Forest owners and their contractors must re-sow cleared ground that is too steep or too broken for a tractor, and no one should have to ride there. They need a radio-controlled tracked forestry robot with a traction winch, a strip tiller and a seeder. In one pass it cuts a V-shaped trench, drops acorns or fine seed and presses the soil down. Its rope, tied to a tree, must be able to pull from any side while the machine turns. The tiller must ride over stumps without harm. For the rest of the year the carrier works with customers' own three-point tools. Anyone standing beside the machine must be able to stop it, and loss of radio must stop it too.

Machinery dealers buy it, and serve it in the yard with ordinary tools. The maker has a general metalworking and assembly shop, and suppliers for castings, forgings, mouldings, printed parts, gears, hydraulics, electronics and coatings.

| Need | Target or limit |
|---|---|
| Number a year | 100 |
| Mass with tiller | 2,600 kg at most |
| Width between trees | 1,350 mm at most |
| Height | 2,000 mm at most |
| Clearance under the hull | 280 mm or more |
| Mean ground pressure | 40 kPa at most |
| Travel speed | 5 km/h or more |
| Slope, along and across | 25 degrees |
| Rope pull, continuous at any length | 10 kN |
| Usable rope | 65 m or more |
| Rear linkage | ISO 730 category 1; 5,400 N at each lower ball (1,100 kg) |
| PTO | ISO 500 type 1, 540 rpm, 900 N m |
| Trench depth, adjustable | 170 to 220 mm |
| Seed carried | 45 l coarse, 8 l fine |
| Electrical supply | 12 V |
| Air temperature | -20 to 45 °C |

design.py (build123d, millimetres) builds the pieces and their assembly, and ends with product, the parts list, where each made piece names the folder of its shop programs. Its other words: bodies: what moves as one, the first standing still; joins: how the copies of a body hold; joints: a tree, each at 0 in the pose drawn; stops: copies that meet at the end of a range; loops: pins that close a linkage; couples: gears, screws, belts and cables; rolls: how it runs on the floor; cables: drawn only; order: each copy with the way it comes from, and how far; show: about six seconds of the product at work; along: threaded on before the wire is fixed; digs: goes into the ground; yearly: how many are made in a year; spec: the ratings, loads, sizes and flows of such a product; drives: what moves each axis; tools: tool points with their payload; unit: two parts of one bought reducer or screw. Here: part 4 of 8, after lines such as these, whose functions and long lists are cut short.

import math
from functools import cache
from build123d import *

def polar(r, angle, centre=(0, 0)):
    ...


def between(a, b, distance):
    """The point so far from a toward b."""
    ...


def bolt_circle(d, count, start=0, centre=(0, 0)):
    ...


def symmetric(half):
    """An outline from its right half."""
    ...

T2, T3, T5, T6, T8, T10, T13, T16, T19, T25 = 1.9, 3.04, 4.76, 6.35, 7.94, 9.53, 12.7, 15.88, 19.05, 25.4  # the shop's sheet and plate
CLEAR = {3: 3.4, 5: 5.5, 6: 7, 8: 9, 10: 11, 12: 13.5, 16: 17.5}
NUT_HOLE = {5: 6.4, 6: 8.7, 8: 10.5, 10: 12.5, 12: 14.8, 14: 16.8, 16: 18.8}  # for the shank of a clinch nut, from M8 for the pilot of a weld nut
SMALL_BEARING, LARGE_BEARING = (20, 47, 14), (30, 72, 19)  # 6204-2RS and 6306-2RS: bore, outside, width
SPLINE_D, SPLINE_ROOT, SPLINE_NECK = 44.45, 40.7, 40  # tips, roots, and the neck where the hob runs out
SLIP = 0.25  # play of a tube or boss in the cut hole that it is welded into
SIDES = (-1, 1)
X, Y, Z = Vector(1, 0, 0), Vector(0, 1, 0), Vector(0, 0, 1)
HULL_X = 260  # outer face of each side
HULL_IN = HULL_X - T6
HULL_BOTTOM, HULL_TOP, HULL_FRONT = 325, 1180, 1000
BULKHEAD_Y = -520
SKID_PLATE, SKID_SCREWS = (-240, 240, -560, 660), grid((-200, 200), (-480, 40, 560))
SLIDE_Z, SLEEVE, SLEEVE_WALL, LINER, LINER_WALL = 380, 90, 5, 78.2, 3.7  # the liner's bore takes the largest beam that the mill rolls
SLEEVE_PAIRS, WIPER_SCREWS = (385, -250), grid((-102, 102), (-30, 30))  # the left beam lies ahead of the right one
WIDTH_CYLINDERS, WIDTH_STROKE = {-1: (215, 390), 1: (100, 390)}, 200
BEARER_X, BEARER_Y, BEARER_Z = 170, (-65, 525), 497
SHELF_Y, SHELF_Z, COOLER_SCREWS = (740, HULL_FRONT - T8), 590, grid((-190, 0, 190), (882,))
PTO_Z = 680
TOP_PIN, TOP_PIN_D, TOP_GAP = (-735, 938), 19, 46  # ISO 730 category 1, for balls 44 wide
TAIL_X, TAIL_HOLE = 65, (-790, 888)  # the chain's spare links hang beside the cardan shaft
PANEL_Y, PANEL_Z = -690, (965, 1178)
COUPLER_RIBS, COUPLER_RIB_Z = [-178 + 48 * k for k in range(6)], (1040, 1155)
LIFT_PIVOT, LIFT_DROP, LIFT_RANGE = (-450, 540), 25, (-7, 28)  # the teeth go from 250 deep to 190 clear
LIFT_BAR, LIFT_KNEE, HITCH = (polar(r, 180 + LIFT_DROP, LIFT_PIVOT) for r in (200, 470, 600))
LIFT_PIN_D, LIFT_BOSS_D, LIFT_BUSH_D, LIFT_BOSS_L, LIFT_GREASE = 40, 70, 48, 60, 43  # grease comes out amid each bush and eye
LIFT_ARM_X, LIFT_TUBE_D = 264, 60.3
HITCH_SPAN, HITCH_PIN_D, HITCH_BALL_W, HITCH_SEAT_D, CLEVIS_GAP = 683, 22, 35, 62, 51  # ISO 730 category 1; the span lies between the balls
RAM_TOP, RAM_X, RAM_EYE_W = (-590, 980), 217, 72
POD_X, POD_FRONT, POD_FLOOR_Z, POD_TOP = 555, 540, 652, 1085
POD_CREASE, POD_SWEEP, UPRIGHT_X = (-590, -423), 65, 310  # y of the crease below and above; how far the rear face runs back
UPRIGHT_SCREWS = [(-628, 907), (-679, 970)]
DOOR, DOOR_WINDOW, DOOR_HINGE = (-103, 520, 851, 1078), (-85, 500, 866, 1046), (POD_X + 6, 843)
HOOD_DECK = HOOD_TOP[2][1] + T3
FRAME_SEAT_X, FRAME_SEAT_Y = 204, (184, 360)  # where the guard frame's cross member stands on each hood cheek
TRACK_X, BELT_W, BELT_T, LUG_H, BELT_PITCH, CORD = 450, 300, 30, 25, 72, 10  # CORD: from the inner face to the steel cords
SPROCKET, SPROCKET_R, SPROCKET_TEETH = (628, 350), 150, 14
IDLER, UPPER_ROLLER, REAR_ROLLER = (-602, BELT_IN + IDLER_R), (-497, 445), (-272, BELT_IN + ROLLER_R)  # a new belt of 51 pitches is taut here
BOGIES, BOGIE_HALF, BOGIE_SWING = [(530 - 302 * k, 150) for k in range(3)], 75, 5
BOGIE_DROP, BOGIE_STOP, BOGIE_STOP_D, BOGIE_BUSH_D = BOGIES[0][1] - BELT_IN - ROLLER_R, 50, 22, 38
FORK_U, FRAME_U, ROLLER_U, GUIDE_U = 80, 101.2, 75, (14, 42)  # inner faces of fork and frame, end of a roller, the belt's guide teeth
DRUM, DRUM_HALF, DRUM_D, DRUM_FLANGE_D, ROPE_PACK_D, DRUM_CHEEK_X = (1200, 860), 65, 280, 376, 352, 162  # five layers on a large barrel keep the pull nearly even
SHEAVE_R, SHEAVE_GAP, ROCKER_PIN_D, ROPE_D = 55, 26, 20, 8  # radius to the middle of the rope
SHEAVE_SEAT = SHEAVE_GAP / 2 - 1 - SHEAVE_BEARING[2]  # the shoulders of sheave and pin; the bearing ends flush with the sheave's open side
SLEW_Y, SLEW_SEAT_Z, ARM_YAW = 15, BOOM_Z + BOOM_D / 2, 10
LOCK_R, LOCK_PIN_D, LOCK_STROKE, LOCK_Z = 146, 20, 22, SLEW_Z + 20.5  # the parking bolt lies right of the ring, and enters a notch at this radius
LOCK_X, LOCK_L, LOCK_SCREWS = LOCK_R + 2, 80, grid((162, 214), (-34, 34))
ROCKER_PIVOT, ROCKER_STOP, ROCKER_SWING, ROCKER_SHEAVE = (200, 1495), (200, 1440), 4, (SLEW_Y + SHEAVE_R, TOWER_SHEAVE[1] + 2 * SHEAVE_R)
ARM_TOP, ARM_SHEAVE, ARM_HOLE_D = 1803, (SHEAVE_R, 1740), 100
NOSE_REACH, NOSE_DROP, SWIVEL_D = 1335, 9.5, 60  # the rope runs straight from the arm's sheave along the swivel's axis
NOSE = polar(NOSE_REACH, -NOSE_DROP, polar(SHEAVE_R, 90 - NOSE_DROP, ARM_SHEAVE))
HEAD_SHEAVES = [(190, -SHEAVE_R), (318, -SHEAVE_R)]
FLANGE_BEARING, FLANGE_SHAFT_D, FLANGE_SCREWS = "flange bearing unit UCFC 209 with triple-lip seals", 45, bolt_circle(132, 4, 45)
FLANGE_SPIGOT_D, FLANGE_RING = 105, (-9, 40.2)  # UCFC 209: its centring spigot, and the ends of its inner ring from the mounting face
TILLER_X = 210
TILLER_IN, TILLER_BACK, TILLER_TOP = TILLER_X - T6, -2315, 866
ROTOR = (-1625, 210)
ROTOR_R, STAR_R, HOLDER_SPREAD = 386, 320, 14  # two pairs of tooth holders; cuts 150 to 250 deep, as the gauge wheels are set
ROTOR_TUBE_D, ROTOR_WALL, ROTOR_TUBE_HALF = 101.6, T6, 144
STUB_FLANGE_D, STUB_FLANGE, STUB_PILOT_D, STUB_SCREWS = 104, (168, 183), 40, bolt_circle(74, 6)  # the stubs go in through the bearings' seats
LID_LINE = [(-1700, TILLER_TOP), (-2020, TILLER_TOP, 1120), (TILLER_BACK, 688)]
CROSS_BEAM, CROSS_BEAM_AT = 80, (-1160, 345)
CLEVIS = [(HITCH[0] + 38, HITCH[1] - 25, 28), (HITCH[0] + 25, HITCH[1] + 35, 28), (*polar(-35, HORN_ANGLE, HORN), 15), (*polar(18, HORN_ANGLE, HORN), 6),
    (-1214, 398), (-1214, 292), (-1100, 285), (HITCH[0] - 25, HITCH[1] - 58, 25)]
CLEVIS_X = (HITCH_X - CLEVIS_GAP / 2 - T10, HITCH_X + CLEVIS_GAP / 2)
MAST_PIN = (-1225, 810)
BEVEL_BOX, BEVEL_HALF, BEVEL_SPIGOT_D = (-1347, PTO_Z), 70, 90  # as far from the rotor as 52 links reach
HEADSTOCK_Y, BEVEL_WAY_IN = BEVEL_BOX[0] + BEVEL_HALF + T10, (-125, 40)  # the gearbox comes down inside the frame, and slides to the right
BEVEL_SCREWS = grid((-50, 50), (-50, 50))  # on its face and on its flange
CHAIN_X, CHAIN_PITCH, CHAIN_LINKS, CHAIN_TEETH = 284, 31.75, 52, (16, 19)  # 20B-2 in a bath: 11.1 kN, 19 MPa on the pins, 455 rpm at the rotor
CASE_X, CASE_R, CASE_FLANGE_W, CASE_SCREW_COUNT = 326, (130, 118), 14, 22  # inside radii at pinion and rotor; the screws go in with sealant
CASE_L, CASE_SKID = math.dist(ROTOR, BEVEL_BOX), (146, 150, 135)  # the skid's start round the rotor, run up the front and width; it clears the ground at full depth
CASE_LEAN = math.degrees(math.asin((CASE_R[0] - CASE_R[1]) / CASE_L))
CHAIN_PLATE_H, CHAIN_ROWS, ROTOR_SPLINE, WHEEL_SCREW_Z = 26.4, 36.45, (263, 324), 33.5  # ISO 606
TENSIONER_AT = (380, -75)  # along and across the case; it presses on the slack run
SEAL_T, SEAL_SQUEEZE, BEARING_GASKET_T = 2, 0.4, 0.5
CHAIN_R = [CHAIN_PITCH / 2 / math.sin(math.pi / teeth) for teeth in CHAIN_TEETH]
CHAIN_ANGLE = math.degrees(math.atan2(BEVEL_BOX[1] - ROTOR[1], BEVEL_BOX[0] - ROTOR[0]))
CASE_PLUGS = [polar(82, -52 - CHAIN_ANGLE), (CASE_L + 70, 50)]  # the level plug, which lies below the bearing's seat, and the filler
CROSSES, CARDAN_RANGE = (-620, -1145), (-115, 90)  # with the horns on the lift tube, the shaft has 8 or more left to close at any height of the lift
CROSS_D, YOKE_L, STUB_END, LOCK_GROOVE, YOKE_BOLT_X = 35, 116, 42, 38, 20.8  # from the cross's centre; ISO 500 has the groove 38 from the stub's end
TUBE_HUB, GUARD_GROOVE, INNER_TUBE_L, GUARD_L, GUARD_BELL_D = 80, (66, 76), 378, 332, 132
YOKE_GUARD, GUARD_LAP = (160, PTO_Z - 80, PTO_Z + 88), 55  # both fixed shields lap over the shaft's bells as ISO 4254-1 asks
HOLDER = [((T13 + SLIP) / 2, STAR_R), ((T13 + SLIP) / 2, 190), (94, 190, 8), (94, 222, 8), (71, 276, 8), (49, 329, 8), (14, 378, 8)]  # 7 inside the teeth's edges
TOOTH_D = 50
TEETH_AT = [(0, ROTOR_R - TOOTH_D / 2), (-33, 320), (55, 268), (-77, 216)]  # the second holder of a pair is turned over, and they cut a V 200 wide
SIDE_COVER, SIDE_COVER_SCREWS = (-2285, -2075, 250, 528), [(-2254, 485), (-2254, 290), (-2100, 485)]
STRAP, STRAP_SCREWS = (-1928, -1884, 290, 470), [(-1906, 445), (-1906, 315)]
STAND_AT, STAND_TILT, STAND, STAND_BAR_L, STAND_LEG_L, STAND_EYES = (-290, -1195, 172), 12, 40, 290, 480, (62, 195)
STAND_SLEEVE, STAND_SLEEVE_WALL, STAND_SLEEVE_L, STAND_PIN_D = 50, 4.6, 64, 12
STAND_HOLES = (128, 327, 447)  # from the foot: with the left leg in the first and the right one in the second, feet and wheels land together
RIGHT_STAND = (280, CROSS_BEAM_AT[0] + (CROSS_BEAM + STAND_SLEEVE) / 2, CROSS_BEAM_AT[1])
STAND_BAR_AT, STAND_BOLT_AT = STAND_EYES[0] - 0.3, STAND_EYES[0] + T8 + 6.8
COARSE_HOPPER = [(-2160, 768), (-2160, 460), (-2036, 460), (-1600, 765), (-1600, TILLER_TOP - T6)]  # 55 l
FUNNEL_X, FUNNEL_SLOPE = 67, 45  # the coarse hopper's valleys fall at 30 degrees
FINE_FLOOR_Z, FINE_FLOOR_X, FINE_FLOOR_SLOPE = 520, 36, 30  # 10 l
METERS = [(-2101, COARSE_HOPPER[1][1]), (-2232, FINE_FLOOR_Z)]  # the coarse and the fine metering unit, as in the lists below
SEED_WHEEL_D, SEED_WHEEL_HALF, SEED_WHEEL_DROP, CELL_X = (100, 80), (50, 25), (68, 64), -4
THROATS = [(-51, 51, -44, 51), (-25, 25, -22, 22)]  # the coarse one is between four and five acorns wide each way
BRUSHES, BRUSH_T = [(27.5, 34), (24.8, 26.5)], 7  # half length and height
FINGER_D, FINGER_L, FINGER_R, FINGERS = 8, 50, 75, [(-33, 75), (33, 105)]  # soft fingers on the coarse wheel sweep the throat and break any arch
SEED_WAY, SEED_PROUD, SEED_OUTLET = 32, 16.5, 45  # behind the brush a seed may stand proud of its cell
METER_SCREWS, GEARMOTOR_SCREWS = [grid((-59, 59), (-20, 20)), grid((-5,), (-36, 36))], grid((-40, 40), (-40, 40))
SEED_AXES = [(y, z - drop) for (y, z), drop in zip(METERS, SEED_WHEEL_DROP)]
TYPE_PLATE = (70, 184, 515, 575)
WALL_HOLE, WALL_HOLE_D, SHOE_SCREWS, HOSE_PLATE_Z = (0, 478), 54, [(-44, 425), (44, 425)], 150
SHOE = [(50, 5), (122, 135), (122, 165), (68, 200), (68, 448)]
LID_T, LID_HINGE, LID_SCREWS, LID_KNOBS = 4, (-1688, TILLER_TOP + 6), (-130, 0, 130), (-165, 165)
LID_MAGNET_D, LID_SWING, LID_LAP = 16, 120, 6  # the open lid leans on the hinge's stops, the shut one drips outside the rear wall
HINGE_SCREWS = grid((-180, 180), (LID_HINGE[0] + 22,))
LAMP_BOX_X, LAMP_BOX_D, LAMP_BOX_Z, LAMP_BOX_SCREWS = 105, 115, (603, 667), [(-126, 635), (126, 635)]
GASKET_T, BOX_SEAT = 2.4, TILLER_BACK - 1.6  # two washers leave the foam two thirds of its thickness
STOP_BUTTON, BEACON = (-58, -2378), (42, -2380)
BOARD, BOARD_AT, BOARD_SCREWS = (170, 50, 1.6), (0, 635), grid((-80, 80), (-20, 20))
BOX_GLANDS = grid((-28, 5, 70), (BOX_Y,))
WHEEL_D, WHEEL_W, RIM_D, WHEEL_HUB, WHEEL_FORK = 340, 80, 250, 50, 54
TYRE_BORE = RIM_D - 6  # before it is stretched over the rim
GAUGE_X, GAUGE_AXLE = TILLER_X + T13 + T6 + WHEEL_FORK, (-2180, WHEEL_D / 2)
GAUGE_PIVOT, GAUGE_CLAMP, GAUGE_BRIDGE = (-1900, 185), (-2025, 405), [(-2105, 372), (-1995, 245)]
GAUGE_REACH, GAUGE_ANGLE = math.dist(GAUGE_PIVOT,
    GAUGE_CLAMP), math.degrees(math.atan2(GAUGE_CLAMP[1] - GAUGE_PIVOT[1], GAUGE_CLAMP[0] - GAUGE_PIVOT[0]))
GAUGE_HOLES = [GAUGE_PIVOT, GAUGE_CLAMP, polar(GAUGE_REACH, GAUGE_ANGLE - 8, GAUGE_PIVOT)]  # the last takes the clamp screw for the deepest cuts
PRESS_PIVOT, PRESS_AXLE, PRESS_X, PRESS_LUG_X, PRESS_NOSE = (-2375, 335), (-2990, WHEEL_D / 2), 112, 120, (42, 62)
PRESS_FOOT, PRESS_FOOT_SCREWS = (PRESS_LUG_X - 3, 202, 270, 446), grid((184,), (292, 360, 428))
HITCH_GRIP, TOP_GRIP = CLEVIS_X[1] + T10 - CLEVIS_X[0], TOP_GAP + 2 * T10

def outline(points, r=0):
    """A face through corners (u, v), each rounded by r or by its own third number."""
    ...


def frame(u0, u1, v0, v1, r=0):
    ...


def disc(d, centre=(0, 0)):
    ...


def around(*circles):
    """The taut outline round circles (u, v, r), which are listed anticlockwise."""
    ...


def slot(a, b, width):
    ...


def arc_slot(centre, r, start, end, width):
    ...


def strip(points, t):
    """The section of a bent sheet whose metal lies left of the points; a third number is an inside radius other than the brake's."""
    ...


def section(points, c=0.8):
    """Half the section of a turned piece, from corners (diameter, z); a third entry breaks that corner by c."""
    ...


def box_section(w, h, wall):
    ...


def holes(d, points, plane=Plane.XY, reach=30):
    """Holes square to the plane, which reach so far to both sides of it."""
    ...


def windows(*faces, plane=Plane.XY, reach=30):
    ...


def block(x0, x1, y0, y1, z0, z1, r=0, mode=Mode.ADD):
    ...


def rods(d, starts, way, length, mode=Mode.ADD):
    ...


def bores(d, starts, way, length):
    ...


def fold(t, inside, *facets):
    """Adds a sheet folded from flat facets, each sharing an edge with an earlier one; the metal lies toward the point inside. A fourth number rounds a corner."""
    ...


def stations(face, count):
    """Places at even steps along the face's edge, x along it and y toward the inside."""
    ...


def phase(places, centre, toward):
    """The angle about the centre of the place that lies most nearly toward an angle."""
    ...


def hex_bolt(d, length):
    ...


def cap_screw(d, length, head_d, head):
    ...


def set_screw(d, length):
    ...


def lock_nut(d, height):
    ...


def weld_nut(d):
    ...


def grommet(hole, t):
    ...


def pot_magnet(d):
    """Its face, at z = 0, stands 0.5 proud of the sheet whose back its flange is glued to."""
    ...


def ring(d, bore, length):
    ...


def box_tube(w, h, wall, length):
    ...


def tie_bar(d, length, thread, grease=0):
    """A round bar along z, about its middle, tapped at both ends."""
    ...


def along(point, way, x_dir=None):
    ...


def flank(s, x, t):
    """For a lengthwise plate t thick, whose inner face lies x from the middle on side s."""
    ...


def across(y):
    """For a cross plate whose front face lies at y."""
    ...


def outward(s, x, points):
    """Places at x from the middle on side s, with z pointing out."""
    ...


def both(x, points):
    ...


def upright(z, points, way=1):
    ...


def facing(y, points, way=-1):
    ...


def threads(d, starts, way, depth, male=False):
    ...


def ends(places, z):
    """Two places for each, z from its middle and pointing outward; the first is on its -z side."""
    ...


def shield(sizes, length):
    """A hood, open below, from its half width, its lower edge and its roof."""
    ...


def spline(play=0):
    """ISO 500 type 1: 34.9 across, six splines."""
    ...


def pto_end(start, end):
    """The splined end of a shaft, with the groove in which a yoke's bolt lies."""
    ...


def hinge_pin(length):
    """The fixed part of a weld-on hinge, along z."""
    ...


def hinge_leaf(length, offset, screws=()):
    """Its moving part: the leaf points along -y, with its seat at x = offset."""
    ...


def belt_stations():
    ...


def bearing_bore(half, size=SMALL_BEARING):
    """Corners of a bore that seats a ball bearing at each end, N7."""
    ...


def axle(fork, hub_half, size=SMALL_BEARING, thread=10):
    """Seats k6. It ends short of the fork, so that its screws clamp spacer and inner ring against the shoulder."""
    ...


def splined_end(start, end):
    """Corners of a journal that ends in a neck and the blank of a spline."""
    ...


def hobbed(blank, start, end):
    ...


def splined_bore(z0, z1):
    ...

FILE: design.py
def make_yoke_guard():
    return shield(YOKE_GUARD, CROSSES[1] + GUARD_LAP - HEADSTOCK_Y)


def make_mast_lug():
    (y, z), root = MAST_PIN, HEADSTOCK_Y
    with BuildPart() as part:
        extrude(outline([(root, z - 28), (y + 30, z - 26, 22), (y + 30, z + 28, 26), (root, z + 20)]), T10)
        holes(TOP_PIN_D + 0.4, [MAST_PIN])
    return part.part


def make_cross_beam():
    return box_tube(CROSS_BEAM, CROSS_BEAM, 6, 2 * (CLEVIS_X[1] + T10 + 10))


def make_beam_cap():
    half = CROSS_BEAM / 2 - 2
    with BuildPart() as part:
        extrude(frame(-half, half, -half, half, 10), T3)
        holes(5, [(0, 11 - half)])  # drain
    return part.part


def make_clevis_plate():
    (y, z), half = CROSS_BEAM_AT, (CROSS_BEAM + SLIP) / 2
    with BuildPart() as part:
        extrude(outline(CLEVIS, 12), T10)
        windows(frame(y - half, y + half, z - half, z + half, 12))
        holes(HITCH_PIN_D + 0.4, [HITCH])
    return part.part


def linkage_pin(d, grip, thread):
    """The head bears at z = 0; the shank ends just inside the far plate."""
    with BuildPart() as part:
        revolve(section([(0, -grip - thread - 8), (thread, -grip - thread - 8, "c"), (thread, 1 - grip), (d, 1 - grip), (d, 0), (0, 0)], 1.5))
        extrude(outline(bolt_circle(d + 12, 6)), 11)
    return part.part


def make_hitch_pin():
    return linkage_pin(HITCH_PIN_D, HITCH_GRIP, 20)


def make_hitch_nut():
    return lock_nut(20, 24)


def make_top_link_pin():
    return linkage_pin(TOP_PIN_D, TOP_GRIP, 16)


def make_top_link_nut():
    return lock_nut(16, 19.6)


def pin_thread(d, pitch, grip):
    return [{"male": True, "d": d, "pitch": pitch, "from": [0, 0, 1 - grip], "to": [0, 0, -grip - d - 8]}]


def chain_links(count, pitch):
    """Round steel links along z, the first lying in the YZ plane."""
    path = (Plane.YZ * slot((0, 7), (0, pitch - 7), 26)).outer_wire()
    link = Solid.sweep(Plane(origin=path.position_at(0), z_dir=path.tangent_at(0)) * disc(9), path)
    return [Pos(0, 0, k * (pitch + 4.2)) * Rot(0, 0, 90 * k) * link for k in range(count)]


def make_top_link_chain():
    length, count = math.dist(TOP_PIN, MAST_PIN), 7
    with BuildPart() as part:
        rods(40, [(0.6 - TOP_GAP / 2, 0, z) for z in (0, length)], X, TOP_GAP - 1.2)
        add([Pos(0, 0, 24) * link for link in chain_links(count, (length - 48 + 4.2) / count - 4.2)])
        holes(TOP_PIN_D + 0.4, [(0, 0), (0, length)], Plane.YZ)
    return part.part


def make_chain_tail():
    with BuildPart() as part:
        add(chain_links(3, 56))
    return part.part


def make_tie_bar():
    return tie_bar(30, 2 * TILLER_IN, 12)


def make_stop_rod():
    return tie_bar(22, 2 * TILLER_IN, 12)


def make_rotor_tube():
    return ring(ROTOR_TUBE_D, ROTOR_TUBE_D - 2 * ROTOR_WALL, 2 * ROTOR_TUBE_HALF)


def make_rotor_flange():
    spigot, face = ROTOR_TUBE_D - 2 * ROTOR_WALL - SLIP, STUB_FLANGE[0] - ROTOR_TUBE_HALF
    with BuildPart() as part:
        revolve(section([(STUB_PILOT_D, -4, "c"), (spigot, -4), (spigot, 0), (STUB_FLANGE_D, 0, "c"), (STUB_FLANGE_D, face, "c"), (STUB_PILOT_D, face, "c")]))
        holes(12, STUB_SCREWS)
    return part.part


def rotor_stub(seat, *end):
    (low, high), pilot, shoulder = STUB_FLANGE, STUB_PILOT_D - 0.04, seat + FLANGE_RING[0] - 0.2
    with BuildPart() as part:
        revolve(section([(0, low - 26), (pilot, low - 26, "c"), (pilot, low), (STUB_FLANGE_D, low, "c"), (STUB_FLANGE_D, high, "c"), (54, high),
            (54, shoulder, "c"), (FLANGE_SHAFT_D - 0.02, shoulder), *end]))
        holes(CLEAR[12], STUB_SCREWS, Plane.XY.offset(low))
    return part.part


def drive_stub_blank():
    return rotor_stub(TILLER_X + BEARING_GASKET_T, *splined_end(*ROTOR_SPLINE))


def make_rotor_drive_stub():
    return hobbed(drive_stub_blank(), *ROTOR_SPLINE)


def make_rotor_end_stub():
    return rotor_stub(TILLER_X, (FLANGE_SHAFT_D - 0.02, TILLER_X + 44, "c"), (0, TILLER_X + 44))


def make_stub_screw():
    return cap_screw(12, 35, 18, 12)


def make_rotor_star():
    heel, toe = (polar(v, 90 + HOLDER_SPREAD, polar(u, HOLDER_SPREAD)) for u, v in ((STAR_R - 70, 58), (STAR_R, 28)))
    lobe = [(heel[0], -heel[1], 60), (toe[0], -toe[1], 12), (STAR_R / math.cos(math.radians(HOLDER_SPREAD)), 0, 100), (*toe, 12),
        (*heel, 60), (0, 85, 400)]
    with BuildPart() as part:
        extrude(outline([(s * u, s * v, r) for s in SIDES for u, v, r in lobe]), T13)
        holes(ROTOR_TUBE_D + SLIP, [(0, 0)])
    return part.part


def make_tooth_holder():
    with BuildPart() as part:
        extrude(outline(symmetric(HOLDER)), T13 / 2, both=True)
        holes(16.4, TEETH_AT)
    return part.part


def make_carbide_tooth():
    with BuildPart() as part:
        revolve(section([(0, -35), (16, -35), (16, 0), (26, 0), (26, 10), (32, 10), (TOOTH_D, 28), (26, 22), (0, 22)]))
        extrude(outline(bolt_circle(31.2, 6)), 10)
    return part.part


def make_tooth_nut():
    return lock_nut(16, 19.6)


def make_bevel_gearbox():
    half, flange = BEVEL_HALF, Plane.YZ.offset(TILLER_IN)
    with BuildPart() as part:
        block(-half, half, -half, half, -half, half)
        rods(100, [(0, 0, 0)], X, TILLER_IN)
        extrude(flange * frame(2 - half, half - 2, 2 - half, half - 2, 18), -18)
        extrude(flange * disc(BEVEL_SPIGOT_D), 12)  # with an O-ring and the shaft's seal
        block(-48, 48, -48, 48, -48, 48, mode=Mode.SUBTRACT)
        bores(45.2, [(0, 0, 0)], X, 300)
        bores(45.2, [(0, 0, 0)], Y, 300)
        bores(60.4, [(179.8, 0, 0)], X, 20.4)
        bores(60.4, [(0, 53.8, 0)], Y, 10.4)
        bores(12, [(x, half, z) for x, z in BEVEL_SCREWS], -Y, 20)
        holes(12, BEVEL_SCREWS, flange, 18)
    return part.part


def make_bevel_input_shaft():
    with BuildPart() as part:
        revolve(section([(0, 28), (55, 28), (87, 44), (45, 44), (45, 54), (60, 54), (60, 64), (45, 64), (45, 80), (0, 80)]))
        pto_end(70, CROSSES[1] - BEVEL_BOX[0] - STUB_END)
    return part.part


def make_bevel_output_shaft():
    with BuildPart() as part:
        revolve(section([(0, 28), (55, 28), (87, 44), (45, 44), (45, 180), (60, 180), (60, 200), (45, 200), *splined_end(*ROTOR_SPLINE)]))
    return hobbed(part.part, *ROTOR_SPLINE)


def make_gearbox_flange_screw():
    return hex_bolt(12, 20)


def chain_face(depth):
    return around((*BEVEL_BOX, CHAIN_R[0] + depth), (*ROTOR, CHAIN_R[1] + depth))


def chain_rollers():
    """They lie in the tooth gaps round the far side of each wheel, and evenly along the two runs."""
    pinion, wheel = ([polar(r, CHAIN_ANGLE + 180 * k + 360 * n / teeth, centre) for n in range(-round(teeth / 4), round(teeth / 4) + 1)]
        for k, (centre, r, teeth) in enumerate(zip((BEVEL_BOX, ROTOR), CHAIN_R, CHAIN_TEETH)))
    steps = (CHAIN_LINKS - len(pinion + wheel)) // 2 + 1
    return pinion + wheel + [between(a, b, math.dist(a, b) * n / steps) for a, b in ((pinion[-1], wheel[0]), (wheel[-1], pinion[0]))
        for n in range(1, steps)]


def chain_wheel(k):
    start, end = (z - CHAIN_X for z in ROTOR_SPLINE)
    with BuildPart() as part:
        for s in SIDES:
            extrude(Pos(0, 0, s * CHAIN_ROWS / 2) * disc(2 * CHAIN_R[k] + 12), 9.1, both=True)
        windows(*[Rot(0, 0, 360 * n / CHAIN_TEETH[k]) * around((CHAIN_R[k], 0, 9.7), (CHAIN_R[k] + 14, 0, 15)) for n in range(CHAIN_TEETH[k])])
        rods(76, [(0, 0, start)], Z, end - start)
        splined_bore(-30, end)
        bores(8, [(38, 0, WHEEL_SCREW_Z)], -X, 20)
    return part.part


def make_chain_pinion():
    return chain_wheel(0)


def make_chain_wheel():
    return chain_wheel(1)


def make_chain_wheel_screw():
    return set_screw(8, 12)


def make_roller_chain():
    with BuildPart() as part:
        for z, t in ((-36, 8), (-8.4, 16.8), (28, 8)):
            extrude(Pos(0, 0, z) * (chain_face(CHAIN_PLATE_H / 2) - chain_face(-CHAIN_PLATE_H / 2)), t)
        rods(19.05, [(*p, -30) for p in chain_rollers()], Z, 60)
    return part.part


def make_chain_tensioner():
    lean, reach, roller = math.asin((CHAIN_R[1] - CHAIN_R[0]) / math.dist(ROTOR, BEVEL_BOX)), 75, 26
    across_run = (TENSIONER_AT[0] + reach) * math.tan(lean) - (CHAIN_R[1] + CHAIN_PLATE_H / 2 + roller / 2) / math.cos(lean)
    tip = (reach, across_run - TENSIONER_AT[1])
    with BuildPart() as part:  # body, arm and roller are one piece
        revolve(section([(10, 0), (58, 0), (58, 8), (35, 8), (35, 30), (0, 30), (0, 18), (10, 18)]))
        extrude(Pos(0, 0, 28) * slot((0, 0), tip, 24), 6)
        rods(roller, [(*tip, 34)], Z, 80)
    return part.part


def case_face(depth):
    """The case's outline, so far outside the inner face of its rim."""
    return around((0, 0, CASE_R[1] + depth), (CASE_L, 0, CASE_R[0] + depth))


@cache
def case_screws():
    return [tuple(place.position)[:2] for place in stations(case_face(0.5 - CASE_FLANGE_W / 2), CASE_SCREW_COUNT)]


def make_case_rim():
    with BuildPart() as part:
        extrude(case_face(T5) - case_face(0) - Rot(0, 0, CASE_LEAN) * frame(CASE_L / 2, CASE_L / 2 + 1, 0, 2 * CASE_R[0]), CASE_X - TILLER_X)
    return part.part


def make_case_flange():
    with BuildPart() as part:
        extrude(case_face(T5) - case_face(-CASE_FLANGE_W), T8)
        holes(6, case_screws())
    return part.part


def make_case_skid():
    """It shields the rim and the lid's edge from roots and stones."""
    (start, run, width), far = CASE_SKID, 2 * CASE_R[1]
    sector = Rot(0, 0, -CASE_LEAN) * outline([(0, 0), polar(far, start), (-far, -far), (run, -far), (run, 0)])
    with BuildPart() as part:
        extrude((case_face(T5 + T6 + 0.1) - case_face(T5 + 0.1)) & sector, width, Z)
    return part.part


def make_case_seal():
    with BuildPart() as part:
        extrude(case_face(T5 - 1) - case_face(-CASE_FLANGE_W), SEAL_T)
        holes(CLEAR[6], case_screws())
    return part.part


def make_bearing_gasket():
    with BuildPart() as part:
        extrude(disc(160) - disc(FLANGE_SPIGOT_D + 0.3), BEARING_GASKET_T)
        holes(16, FLANGE_SCREWS)
    return part.part


def make_case_lid():
    with BuildPart() as part:
        extrude(case_face(T5 - 1), T3)
        holes(CLEAR[6], case_screws())
        holes(NUT_HOLE[16], CASE_PLUGS)
    return part.part


def make_plug_nut():
    return weld_nut(16)


def make_case_plug():
    return cap_screw(16, 12, 22, 4)


def fork_ears():
    """Two ears at +-x round the centre of a cross, on a bridge toward +z."""
    for x in (-53, 39):
        extrude(Plane.YZ.offset(x) * outline([(-25, -25, 24.9), (25, -25, 24.9), (25, 62), (-25, 62)]), 14)
    block(-53, 53, -25, 25, 48, 62)
    holes(CROSS_D + 0.1, [(0, 0)], Plane.YZ, 60)


def tube_yoke(*tube):
    """The fork of a telescopic half, with the groove in which its guard runs."""
    fork_ears()
    revolve(section([(0, 58), (68, 58), (68, GUARD_GROOVE[0]), (60, GUARD_GROOVE[0]), (60, GUARD_GROOVE[1]), (68, GUARD_GROOVE[1]), (68, TUBE_HUB), *tube]))


def make_cardan_yoke():
    z = STUB_END + LOCK_GROOVE
    with BuildPart() as part:
        fork_ears()
        rods(66, [(0, 0, 56)], Z, YOKE_L - 56)
        rods(26, [(YOKE_BOLT_X, -30, z)], Y, 60)
        extrude(Pos(0, 0, 40) * spline(0.1), YOKE_L, mode=Mode.SUBTRACT)
        bores(12, [(YOKE_BOLT_X, -30, z)], Y, 20)
        bores(12.5, [(YOKE_BOLT_X, -10, z)], Y, 40)
        bores(26, [(YOKE_BOLT_X, 30, z)], Y, 10)
    return part.part


def make_cardan_cross():
    with BuildPart() as part:
        for way in (X, Y):
            rods(CROSS_D, [way * -53], way, 106)
            rods(CROSS_D + 3, [way * -38.9], way, 77.8)
        block(-21, 21, -21, 21, -20, 20)
    return part.part


def make_cardan_outer_tube():
    end = CROSSES[0] - CROSSES[1] + CARDAN_RANGE[0] - TUBE_HUB
    with BuildPart() as part:
        tube_yoke((62, TUBE_HUB), (62, end), (0, end))
        extrude(Pos(0, 0, 30) * frame(-20.1, 20.1, -20.1, 20.1, 6), end, mode=Mode.SUBTRACT)
    return part.part


def make_cardan_inner_tube():
    with BuildPart() as part:
        tube_yoke((0, TUBE_HUB))
        extrude(Pos(0, 0, 62) * frame(-20, 20, -20, 20, 6), INNER_TUBE_L - 62)
    return part.part


def shaft_guard(d):
    """A bell over the cross and a tube, on a bearing ring; a chain keeps it from turning."""
    low, high, bell = GUARD_GROOVE[0] + 0.2, GUARD_GROOVE[1] - 0.2, GUARD_BELL_D
    with BuildPart() as part:
        revolve(section([(bell - 4, 5), (bell, 5), (bell, low), (bell - 16, high), (d, high), (d, GUARD_L), (d - 5, GUARD_L), (d - 5, high),
            (60.2, high), (60.2, low), (bell - 8, low), (bell - 4, low - 2)]))
    return part.part


def make_outer_shaft_guard():
    return shaft_guard(84)


def make_inner_shaft_guard():
    return shaft_guard(78)


def make_yoke_screw():
    return hex_bolt(12, 60)


def make_side_cover():
    with BuildPart() as part:
        extrude(frame(*SIDE_COVER, 8), T2)
        holes(CLEAR[6], SIDE_COVER_SCREWS)
    return part.part


def make_side_strap():
    with BuildPart() as part:
        extrude(frame(*STRAP, 12), T6)
        holes(CLEAR[6], STRAP_SCREWS)
    return part.part


def make_side_screw():
    return hex_bolt(6, 8)


def make_stand_eye():
    root, half = -TILLER_X - STAND_AT[0], STAND / 2 + 0.3
    with BuildPart() as part:
        extrude(outline([(root, -36), (root, 60), (-34, 34, 10), (-34, -36, 10)]), T8)
        windows(frame(-half, half, -half, half))
    return part.part

def make_stand_bar():
    with BuildPart() as part:
        extrude(Pos(0, 0, STAND_BAR_AT) * frame(-STAND / 2, STAND / 2, -STAND / 2, STAND / 2), STAND_BAR_L - STAND_BAR_AT)
        holes(CLEAR[8], [(0, STAND_BOLT_AT)], Plane.XZ)
    return part.part


def make_stand_sleeve():
    with BuildPart() as part:
        extrude(box_section(STAND_SLEEVE, STAND_SLEEVE, STAND_SLEEVE_WALL), STAND_SLEEVE_L / 2, both=True)
        holes(STAND_PIN_D + 3, [(0, 0)], Plane.YZ)
    return part.part


def make_stand_leg():
    with BuildPart() as part:
        extrude(box_section(STAND, STAND, 3), -STAND_LEG_L)
        holes(STAND_PIN_D + 0.5, [(0, -z) for z in STAND_HOLES], Plane.YZ)
    return part.part


def make_stand_pin():
    with BuildPart() as part:
        revolve(section([(0, -60), (STAND_PIN_D, -60, "c"), (STAND_PIN_D, 0), (22, 0), (22, 10), (40, 14), (40, 24, "c"), (0, 24)], 1))
    return part.part


def make_sleeve_nut():
    return weld_nut(STAND_PIN_D)


def make_stand_screw():
    return hex_bolt(8, 50)


def make_stand_nut():
    return lock_nut(8, 9.2)


def make_stand_foot():
    with BuildPart() as part:
        extrude(frame(-62, 72, -150, 35, 25), T8)
    return part.part


def make_stand_cap():
    with BuildPart() as part:
        revolve(Plane.XZ * outline([(0, 0), (21, 0), (21, 14, 12), (0, 14)]))
    return part.part


# ---- Seeder


def make_rear_wall():
    with BuildPart() as part:
        extrude(outline(symmetric([(70, 300, 10), (90, 262), (TILLER_IN, 262), (TILLER_IN, 686)])), T6)
        holes(WALL_HOLE_D, [WALL_HOLE])
        windows(*[slot((x, z), (x, z - 45), CLEAR[8]) for x, z in SHOE_SCREWS])
        holes(6, LAMP_BOX_SCREWS)
        holes(NUT_HOLE[10], [(s * x, z) for s in SIDES for x, z in PRESS_FOOT_SCREWS])
        holes(3, [(BOARD_AT[0] + x, BOARD_AT[1] + z) for x, z in BOARD_SCREWS])
    return part.part


def make_wall_grommet():
    return grommet(WALL_HOLE_D, T6)


def make_type_plate():
    with BuildPart() as part:
        extrude(frame(*TYPE_PLATE, 4), 0.8)
    return part.part


def make_coarse_hopper():
    y, z = METERS[0]
    with BuildPart() as part:
        extrude(Plane.YZ * strip(COARSE_HOPPER, T2), TILLER_IN, both=True)
        windows(Pos(0, y) * frame(*THROATS[0], 5), plane=Plane.XY.offset(z), reach=5)
        holes(CLEAR[5], [(u, y + v) for u, v in METER_SCREWS[0]], Plane.XY.offset(z), 5)
    return part.part


def make_funnel_plate():
    (y0, z0), (y1, z1), slope = *COARSE_HOPPER[2:4], math.radians(FUNNEL_SLOPE)
    length, floor = (TILLER_IN - FUNNEL_X - 0.75) / math.cos(slope), y0 - COARSE_HOPPER[1][0] - T2 - 1
    with BuildPart() as part:
        extrude(outline([(0, 0, 8), (length, 0), (length, floor + length * math.sin(slope) * (y1 - y0) / (z1 - z0)), (0, floor)]), T2 / 2, both=True)
    return part.part


def make_fine_hopper_floor():
    y, rise = METERS[1][0], (TILLER_IN - FINE_FLOOR_X) * math.tan(math.radians(FINE_FLOOR_SLOPE))
    with BuildPart() as part:
        extrude(across(COARSE_HOPPER[0][0]) * strip(symmetric([(TILLER_IN, rise), (FINE_FLOOR_X, 0)])[::-1], T2), COARSE_HOPPER[0][0] - TILLER_BACK - T6)
        windows(Pos(0, y) * frame(*THROATS[1], 5))
        holes(CLEAR[5], [(u, y + v) for u, v in METER_SCREWS[1]])
    return part.part


def make_top_cover():
    with BuildPart() as part:
        extrude(frame(-TILLER_IN, TILLER_IN, -1694, -1565), T6)
        holes(6, HINGE_SCREWS)
    return part.part


def metering_housing(k):
    r, half, z, (x0, x1, y0, y1), screws = SEED_WHEEL_D[k] / 2, SEED_WHEEL_HALF[k], -SEED_WHEEL_DROP[k], THROATS[k], METER_SCREWS[k]
    back, face, flange, way = -half - 5, half + 7, max(48, r + 5), Plane.YZ.offset(CELL_X)
    outside, inside = (way * (disc(2 * reach, (0, z)) & frame(-reach - 1, 0, z - reach - 1, 0)) for reach in (r + SEED_PROUD + 3.5, r + SEED_PROUD))
    tracks = [(x - FINGER_D / 2 - 1, 0, z) for x, angle in FINGERS if k == 0]
    with BuildPart() as part:
        rods(2 * r + 10, [(back, 0, z)], X, face - back)
        extrude(outside, SEED_WAY / 2 + 3.5, both=True)  # the channel from the brush to the outlet
        for x, *centre in tracks:
            rods(2 * FINGER_R + 10, [(x - 3.5, *centre)], X, FINGER_D + 9)  # a channel for each finger
        block(back, face, y0 - 4, y1 + 4, z, 0)  # throat
        block(back, face, min(y0 - 4, screws[0][1] - 8), max(y1 + 4, screws[-1][1] + 8), -5, 0)  # flange to the hopper
        extrude(Plane.YZ.offset(face - 5) * frame(-flange, flange, z - flange, z + flange, 8), 5)  # flange for the motor
        rods(12, [(*p, 0) for p in screws], -Z, 19)
        rods(12, [(face, u, z + v) for u, v in GEARMOTOR_SCREWS], -X, 19)
        rods(SEED_WAY + 6, [(CELL_X, 0, z)], -Z, r + SEED_OUTLET)
        block(back, face, -2 * r, 2 * r, 0, r, mode=Mode.SUBTRACT)
        bores(2 * r + 1.4, [(-half - 1, 0, z)], X, 2 * half + 20)
        for start in tracks:
            bores(2 * FINGER_R + 3, [start], X, FINGER_D + 2)
        extrude(inside, SEED_WAY / 2 - 0.5, both=True, mode=Mode.SUBTRACT)
        block(x0, x1, y0, y1, z, 0, mode=Mode.SUBTRACT)
        bores(SEED_WAY, [(CELL_X, 0, z)], -Z, r + SEED_OUTLET)
        bores(4, [(*p, 0) for p in screws], -Z, 15.5)
        bores(4, [(face, u, z + v) for u, v in GEARMOTOR_SCREWS], -X, 16)
    return part.part


def make_coarse_metering_housing():
    return metering_housing(0)


def make_metering_housing():
    return metering_housing(1)


def seed_brush(k):
    """Sweeps surplus seed off the cells where they leave the throat."""
    (half, height), back = BRUSHES[k], THROATS[k][2]
    with BuildPart() as part:
        block(-half, half, back, back + BRUSH_T, -height, 0)
    return part.part


def make_seed_brush():
    return seed_brush(1)


def make_coarse_seed_brush():
    return seed_brush(0)


def seed_wheel(k, cells, d, depth):
    outside, half = SEED_WHEEL_D[k], SEED_WHEEL_HALF[k]
    with BuildPart() as part:
        revolve(section([(12, -half, "c"), (outside, -half, "c"), (outside, half, "c"), (12, half, "c")]))
        for p in bolt_circle(outside, cells):
            bores(d, [(*p, CELL_X)], -Vector(p), depth)
            with Locations(along(Vector(*p, CELL_X) - Vector(p).normalized() * depth, -Vector(p))):
                Cone(d / 2, 0, 0.3 * d, align=(Align.CENTER, Align.CENTER, Align.MIN), mode=Mode.SUBTRACT)  # the drill's point
        bores(6, [(outside / 2, 0, half - 8)], -X, outside / 2)
    return part.part


def make_coarse_seed_wheel():
    with BuildPart() as part:
        add(seed_wheel(0, 5, 28, 19))
        for x, angle in FINGERS:
            way = Vector(polar(1, angle))
            bores(FINGER_D - 0.2, [way * (FINGER_R - FINGER_L) + Z * x], way, FINGER_L)
    return part.part


def make_seed_finger():
    with BuildPart() as part:
        rods(FINGER_D, [(0, 0, 0)], Z, FINGER_L)
    return part.part


def make_fine_seed_wheel():
    return seed_wheel(1, 12, 7, 4)


def make_seed_wheel_screw():
    return set_screw(6, 20)


def make_seed_gearmotor():
    with BuildPart() as part:
        extrude(Pos(0, 0, 32) * frame(-48, 48, -48, 48, 6), 5)
        revolve(section([(0, 37), (66, 37), (66, 90), (58, 90), (58, 165, "c"), (0, 165)], 3))
        bores(12.1, [(0, 0, 30)], Z, 31)
        bores(20.2, [(0, 0, 44.9)], Z, 10.2)
        holes(CLEAR[5], GEARMOTOR_SCREWS, reach=40)
    return part.part


def make_seed_shaft():
    with BuildPart() as part:
        revolve(section([(0, -20), (11.97, -20), (11.97, 45), (20, 45), (20, 55), (11.97, 55), (11.97, 60), (0, 60)]))
        block(5, 7, -6, 6, -20, 28, mode=Mode.SUBTRACT)
    return part.part


def make_metering_screw():
    return cap_screw(4.8, 16, 9.5, 3.7)


def make_covering_shoe():
    with BuildPart() as part:
        extrude(outline(symmetric(SHOE), 10), T10)
        holes(8, SHOE_SCREWS)
    return part.part


def make_hose_plate():
    with BuildPart() as part:
        extrude(outline(symmetric([(60, TILLER_BACK + T6 + T10), (38, METERS[0][0] + 36, 20)])), T6)
        holes(SEED_WAY + 14, [(CELL_X, y) for y, z in METERS])
    return part.part


def make_shoe_screw():
    return hex_bolt(8, 16)


def make_hopper_lid():
    with BuildPart() as part:
        extrude(Plane.YZ * strip([between(LID_LINE[2], LID_LINE[1], -LID_LAP), LID_LINE[1], (LID_LINE[0][0] + 5, TILLER_TOP)], LID_T), TILLER_X, both=True)
        holes(CLEAR[6], [(x, LID_HINGE[0] - 24) for x in LID_SCREWS], Plane.XY.offset(TILLER_TOP))
        holes(CLEAR[6], [(x, 0) for x in LID_KNOBS], Plane(KNOB_PLACE), 10)
    return part.part


def make_lid_strike():
    with BuildPart() as part:
        extrude(frame(LID_KNOBS[0] - 15, LID_KNOBS[1] + 15, -11, 11, 4), T2)
        holes(CLEAR[6], [(x, 0) for x in LID_KNOBS])
    return part.part


def make_catch_rail():
    with BuildPart() as part:
        extrude(frame(-TILLER_IN, TILLER_IN, -14, 14), T3)
        holes(LID_MAGNET_D + 0.3, [(x, 0) for x in (0, *LID_KNOBS)])
    return part.part


def make_lid_magnet():
    return pot_magnet(LID_MAGNET_D)


def make_lid_hinge_pin():
    seat = TILLER_TOP - LID_HINGE[1]
    stop = [polar(seat + LID_T, LID_SWING, polar(reach, LID_SWING - 90)) for reach in (7, 24)]
    with BuildPart() as part:
        add(hinge_pin(400))
        for x, y in HINGE_SCREWS:
            block(seat, seat + 3, 0, 34, x - 20, x + 20)
            extrude(Pos(0, 0, x + math.copysign(18.5, x)) * outline([(seat + 1, 4), *stop, (seat + 1, 30)]), 1.5, both=True)
        holes(CLEAR[6], [(y - LID_HINGE[0], x) for x, y in HINGE_SCREWS], Plane.YZ)
    return part.part


def make_lid_hinge_leaf():
    return hinge_leaf(400, TILLER_TOP + LID_T - LID_HINGE[1], LID_SCREWS)


def make_lid_screw():
    return hex_bolt(6, 16)


def make_lid_nut():
    return lock_nut(6, 7)


def make_lid_knob():
    with BuildPart() as part:
        revolve(Plane.XZ * outline([(3, 0), (10, 0), (9, 18), (20, 22, 2), (20, 32, 5), (0, 34), (0, 15), (3, 15)]))
    return part.part


def make_lamp_box():
    with BuildPart() as part:
        extrude(strip(symmetric([(LAMP_BOX_X + 36, 0), (LAMP_BOX_X, 0), (LAMP_BOX_X, T2 - LAMP_BOX_D)]), T2), LAMP_BOX_Z[1] - LAMP_BOX_Z[0])
        holes(CLEAR[6], [(x, z - LAMP_BOX_Z[0]) for x, z in LAMP_BOX_SCREWS], Plane.XZ, 5)
    return part.part


def lamp_box_plate(*openings):
    with BuildPart() as part:
        extrude(outline(symmetric([(LAMP_BOX_X + 14, BOX_SEAT), (LAMP_BOX_X + 14, BOX_SEAT - 5), (LAMP_BOX_X + T2 + 1, BOX_SEAT - 14),
            (LAMP_BOX_X + T2 + 1, BOX_SEAT - LAMP_BOX_D - 1, 6)])), T5)
        for d, points in openings:
            holes(d, points)
    return part.part


def make_lamp_box_top():
    return lamp_box_plate((20, [STOP_BUTTON, BEACON]))


def make_lamp_box_bottom():
    return lamp_box_plate((20, BOX_GLANDS))


def make_lamp_box_washer():
    return ring(12, 6.4, 1.6)


def make_lamp_box_gasket():
    (low, high), x = LAMP_BOX_Z, LAMP_BOX_X
    with BuildPart() as part:
        extrude(frame(-x - 14, x + 14, low - 7, high + 7, 3) - frame(-x - 5, x + 5, low, high, 1), GASKET_T)
    return part.part


def make_beacon():
    with BuildPart() as part:
        revolve(Plane.XZ * outline([(0, -12), (10, -12), (10, 0), (49, 0), (49, 12), (46, 12), (44, 56, 24), (0, 58)]))
    return part.part


def make_stop_button():
    with BuildPart() as part:
        revolve(section([(0, -36), (17, -36), (17, -12), (20, -12), (20, 0), (32, 0), (32, 16), (22, 16), (22, 22), (40, 22),
            (40, 34, "c"), (0, 34)], 3))
    return part.part


def make_cable_gland():
    with BuildPart() as part:
        revolve(section([(10, -9), (20, -9), (20, 0), (23, 0), (23, 18), (17, 24), (10, 24)]))
        extrude(outline(bolt_circle(27, 6)) - disc(12), 5)
    return part.part


def make_seeder_board():
    with BuildPart() as part:
        extrude(frame(-BOARD[0] / 2, BOARD[0] / 2, -BOARD[1] / 2, BOARD[1] / 2), BOARD[2])
        holes(3.2, BOARD_SCREWS)
    return part.part


def make_board_spacer():
    return ring(6, 3.2, 6)


def make_board_screw():
    return cap_screw(3, 12, 5.6, 2.4)


# ---- Ground wheels


def make_tyre():
    with BuildPart() as part:
        revolve(Plane.XZ * outline([(TYRE_BORE / 2, -WHEEL_W / 2), (WHEEL_D / 2, 3 - WHEEL_W / 2, 14), (WHEEL_D / 2, WHEEL_W / 2 - 3, 14),
            (TYRE_BORE / 2, WHEEL_W / 2)]))
    return part.part


def make_wheel_rim():
    half = WHEEL_W / 2
    with BuildPart() as part:
        revolve(section([(RIM_D - 14, -half, "c"), (RIM_D, -half, "c"), (RIM_D, half, "c"), (RIM_D - 14, half, "c")], 2))
    return part.part


def make_wheel_disc():
    return ring(RIM_D - 14 - SLIP, 64 + SLIP, T6)


def make_wheel_hub():
    with BuildPart() as part:
        revolve(section([(64, -WHEEL_HUB, "c"), (64, WHEEL_HUB, "c"), *bearing_bore(WHEEL_HUB)]))
    return part.part


def make_wheel_axle():
    return axle(WHEEL_FORK, WHEEL_HUB)


def make_wheel_spacer():
    return ring(28, SMALL_BEARING[0] + 0.15, WHEEL_FORK - WHEEL_HUB)


def make_gauge_pad():
    with BuildPart() as part:
        extrude(slot(GAUGE_PIVOT, GAUGE_CLAMP, 40) + slot(GAUGE_CLAMP, GAUGE_HOLES[2], 36), T13)
        holes(12, GAUGE_HOLES)
    return part.part


def make_gauge_plate():
    reach, angle = GAUGE_REACH, GAUGE_ANGLE
    with BuildPart() as part:
        extrude(around((*GAUGE_AXLE, 32), (*GAUGE_PIVOT, 32), (*polar(reach, angle - 6, GAUGE_PIVOT), 30), (-2095, 368, 28)), T6)
        holes(CLEAR[12], [GAUGE_PIVOT])
        holes(CLEAR[10], [GAUGE_AXLE])
        windows(arc_slot(GAUGE_PIVOT, reach, angle - 6, angle + 10, CLEAR[12]))  # sets the working depth
    return part.part


def gauge_fork(s):
    inner, outer, (y, z) = s * (GAUGE_X - WHEEL_FORK), s * (GAUGE_X + WHEEL_FORK + T6), GAUGE_AXLE
    top, low = GAUGE_BRIDGE
    with BuildPart() as part:
        fold(T6, (0, y, z), [(outer, *top), (outer, *low), (outer, -2025, 135, 20), (outer, y + 5, z - 36, 25), (outer, y - 36, z - 5, 25)],
            [(outer, *top), (outer, *low), (inner, *low), (inner, *top)])
        holes(CLEAR[10], [GAUGE_AXLE], Plane.YZ.offset(outer))
    return part.part


def make_left_gauge_fork():
    return gauge_fork(-1)


def make_right_gauge_fork():
    return gauge_fork(1)


def make_gauge_washer():
    return ring(24, 13, 2.5)


def make_press_foot():
    with BuildPart() as part:
        extrude(frame(*PRESS_FOOT, 8), T6 / 2, both=True)
        holes(CLEAR[10], PRESS_FOOT_SCREWS)
    return part.part


def make_press_foot_nut():
    return weld_nut(10)


def make_press_lug():
    y, z = PRESS_PIVOT
    with BuildPart() as part:
        extrude(outline([(TILLER_BACK - T6, z - 58), (TILLER_BACK - T6, z + 58), (y - 34, z + 26, 28), (y - 34, z - 30, 28)]), T8)
        holes(CLEAR[16], [PRESS_PIVOT])
    return part.part


def press_arm(s):
    (y, z), x, end = PRESS_PIVOT, s * PRESS_X, s * (WHEEL_FORK + T6)
    deck, knee, neck = [(x, -2460, 412), (x, -2606, 364)], [(x, -2650, 340), (x, -2650, 220)], [(end, -2895, 241), (end, -2895, 165)]
    side = [(x, y + PRESS_NOSE[0], z + PRESS_NOSE[1]), (x, -2430, 382), (x, -2466, 390), *deck, (x, -2612, 346), *knee, (x, -2432, 272),
        (x, y + PRESS_NOSE[0], z - PRESS_NOSE[1])]
    with BuildPart() as part:
        fold(T6, (0, y, z), side, [*deck, (s * 1.5, *deck[1][1:]), (s * 1.5, *deck[0][1:])], [*knee, *neck[::-1]],
            [*neck, (end, -3016, 134, 24), (end, -3032, 194, 24)])
        holes(42.4 + SLIP, [PRESS_PIVOT], Plane.YZ.offset(x))
        holes(CLEAR[10], [PRESS_AXLE], Plane.YZ.offset(end))
    return part.part


def make_left_press_arm():
    return press_arm(-1)


def make_right_press_arm():
    return press_arm(1)


def make_press_arm_tube():
    return ring(42.4, 32.4, 2 * PRESS_LUG_X - 1.6)


def make_press_arm_pin():
    return tie_bar(31.75, 2 * PRESS_LUG_X, 16)


def make_press_arm_screw():
    return hex_bolt(16, 30)


# ---- Where the copies stand; of a pair, the left one comes first
HERE = [Location()]
RAM_WAY = (0, LIFT_BAR[0] - RAM_TOP[0], LIFT_BAR[1] - RAM_TOP[1])
COUPLER_THREAD = threads(20, [(0, 0, 0)], -Z, 16, True)
DOOR_HINGES = [along((s * DOOR_HINGE[0], (DOOR[0] + DOOR[1]) / 2, DOOR_HINGE[1]), s * Y, s * X) for s in SIDES]
ROLLER_CENTRES = [(s, y + way * BOGIE_HALF, z - BOGIE_DROP) for s in SIDES for y, z in BOGIES for way in SIDES] + [(s, *p)
    for p in (UPPER_ROLLER, REAR_ROLLER) for s in SIDES]
ROLLERS = [outward(s, TRACK_X, [(y, z)])[0] for s, y, z in ROLLER_CENTRES]
IDLERS = both(TRACK_X, [IDLER])
WHEELS = both(GAUGE_X, [GAUGE_AXLE]) + outward(1, 0, [PRESS_AXLE])
BEARINGS = ends(WHEELS, WHEEL_HUB - SMALL_BEARING[2])
SPROCKETS = [along((s * TRACK_X, *SPROCKET), s * X, (0, *polar(1, phase(belt_stations()[::2], SPROCKET, 40)))) for s in SIDES]
SLEEVES = [along((-HULL_X, y - s * SLEEVE / 2, SLIDE_Z), X, Y) for s in SIDES for y in SLEEVE_PAIRS]
WIPERS = [along((s * HULL_X, y, SLIDE_Z), s * X, -s * Y) for s in SIDES for y in SLEEVE_PAIRS]
WIDTH_RAMS = [outward(s, HULL_X, [WIDTH_CYLINDERS[s]])[0] for s in SIDES]
FRAME_SEATS = [Pos(0, sum(FRAME_SEAT_Y), HOOD_DECK) * Rot(0, 0, 180), Pos(0, 0, HOOD_DECK)]
ARM = Pos(0, SLEW_Y, 0) * Rot(0, 0, ARM_YAW)
ARM_LOCK_PLACE = along((LOCK_X, SLEW_Y, LOCK_Z), X, Y)
HEAD = ARM * along((0, *NOSE), (0, *polar(1, -NOSE_DROP)), X)
HEAD_SIDE = ARM * along((0, *NOSE), X, (0, *polar(1, -NOSE_DROP)))
SHEAVES = [*outward(1, 0, [ROCKER_SHEAVE]), ARM * outward(1, 0, [ARM_SHEAVE])[0], *[HEAD_SIDE * Pos(*p) for p in HEAD_SHEAVES]]
LARGE_BEARINGS = ends(IDLERS, ROLLER_U - LARGE_BEARING[2])
SHEAVE_BEARINGS = [place * Pos(0, 0, SHEAVE_SEAT) for place in SHEAVES]
ROCKER_PINS = outward(1, 0, [ROCKER_STOP])
ROPE_EXIT = (HEAD_SIDE * Pos(*polar(SHEAVE_R, NOSE_DROP, HEAD_SHEAVES[0]))).position
HOOK = Vector(ROPE_EXIT.X, ROPE_EXIT.Y, 1235)
FLANGE_BEARINGS = outward(1, DRUM_CHEEK_X + T13, [DRUM]) + outward(-1, TILLER_X, [ROTOR]) + outward(1, TILLER_X + BEARING_GASKET_T, [ROTOR])
PINION_PLACE, ROTOR_PLACE = (  # their set screws face each other, where a key has room
    along((0, *centre), X, (0, *polar(1, CHAIN_ANGLE + 180 * k + 360 * (teeth // 2) / teeth)))
    for k, (centre, teeth) in enumerate(zip((BEVEL_BOX, ROTOR), CHAIN_TEETH)))
CHAIN_WHEEL_THREAD = threads(8, [(38, 0, WHEEL_SCREW_Z)], -X, 38 - SPLINE_D / 2 - 0.3)
CASE = along((0, *ROTOR), X, (0, *polar(1, CHAIN_ANGLE)))
HOLDER_PLACES = [Pos(0, *ROTOR) * Rot(lobe + s * HOLDER_SPREAD, 180, 0) for lobe in (0, 180) for s in SIDES]  # z is the way that the teeth cut
TEETH = [place * Pos(u * (-1) ** k, v, T13 / 2) for k, place in enumerate(HOLDER_PLACES) for u, v in TEETH_AT]
YOKES = [along((0, y, PTO_Z), -s * Y, -s * X) for y, s in zip(CROSSES, SIDES)]
TUBE_PLACES = [along((0, y, PTO_Z), s * Y, Z) for y, s in zip(CROSSES, SIDES)]
HITCH_PINS = [along((s * CLEVIS_X[0], *HITCH), -s * X, Z) for s in SIDES]
TOP_PINS = [along((-TOP_GAP / 2 - T10, *p), -X, Z) for p in (TOP_PIN, MAST_PIN)]
STAND_PLACE = along(STAND_AT, (0, *polar(1, 180 + STAND_TILT)), X)
STAND_SLEEVES = [STAND_PLACE * along((0, 0, STAND_BAR_AT - STAND_SLEEVE / 2), Y, X), along(RIGHT_STAND, -Z, X)]  # z points to the foot
STAND_FEET = [place * Pos(0, 0, z) for place, z in zip(STAND_SLEEVES, (STAND_HOLES[2], STAND_HOLES[0]))]
STAND_PINS = [place * along((-STAND_SLEEVE / 2, 0, 0), -X, Y) for place in STAND_SLEEVES]
METER_PLACES = [Pos(0, y, z) for y, z in METERS]
SEED_PLACES = outward(1, 0, SEED_AXES)
SEED_DRIVES = [place * Pos(0, 0, half - SEED_WHEEL_HALF[1]) for place, half in zip(SEED_PLACES, SEED_WHEEL_HALF)]
LID_HINGE_PLACE = along((0, *LID_HINGE), -X, Z)
LID_SLOPE = (Vector(0, *LID_LINE[1][:2]) - Vector(0, *LID_LINE[2])).normalized()
KNOB_PLACE = along(Vector(0, *LID_LINE[2]) + LID_SLOPE * 27, X.cross(LID_SLOPE), X)
BOARD_PLACE = facing(TILLER_BACK - 6, [BOARD_AT])[0]
AT = {
    # Hull
    "Hull side": [flank(s, HULL_IN, T6) for s in SIDES],
    "Hull floor": HERE,
    "Front wall": [across(HULL_FRONT)],
    "Bulkhead": [across(BULKHEAD_Y)],
    "Beam sleeve": SLEEVES,
    "Slide liner": SLEEVES,
    "Slide shim": [place * Rot(0, 0, 90 * k) for place in SLEEVES for k in range(4)],
    "Wiper plate": WIPERS,
    "Wiper screw": [place * Pos(*p, T3) for place in WIPERS for p in WIPER_SCREWS],
    "Engine bearer": [Pos(0, sum(BEARER_Y), BEARER_Z) * Rot(0, 0, 180), Pos(0, 0, BEARER_Z)],
    "Cylinder pad": [flank(s, HULL_IN - T13, T13) * Pos(*WIDTH_CYLINDERS[s]) for s in SIDES],
    "Cooler shelf": [Pos(0, 0, SHELF_Z)],
    "Top link beam": HERE,
    "Top link lug": [flank(s, TOP_GAP / 2, T10) for s in SIDES],
    "Tail lug": [flank(-1, TAIL_X, T10)],
    "PTO shield": [across(BULKHEAD_Y - T5)],
    "Coupler panel": [across(PANEL_Y + T5)],
    "Coupler rib": [flank(1, x, 0) for x in COUPLER_RIBS],
    "Lift boss": both(LIFT_ARM_X - 0.5 - LIFT_BOSS_L, [LIFT_PIVOT]),
    "Lift bush": both(LIFT_ARM_X - 0.5 - LIFT_BOSS_L, [LIFT_PIVOT]),
    "Left pod floor": [Pos(0, 0, POD_FLOOR_Z)],
    "Right pod floor": [Pos(0, 0, POD_FLOOR_Z)],
    "Side rail": [Pos(0, 0, POD_FLOOR_Z + T6 / 2) * Rot(0, turn, 0) for turn in (180, 0)],

    "Left upright": HERE,
    "Right upright": HERE,
    "Upright screw": both(UPRIGHT_X, UPRIGHT_SCREWS),
    "Skid plate": [Pos(0, 0, HULL_BOTTOM - T5)],
    "Skid screw": upright(HULL_BOTTOM - T5, SKID_SCREWS, -1),
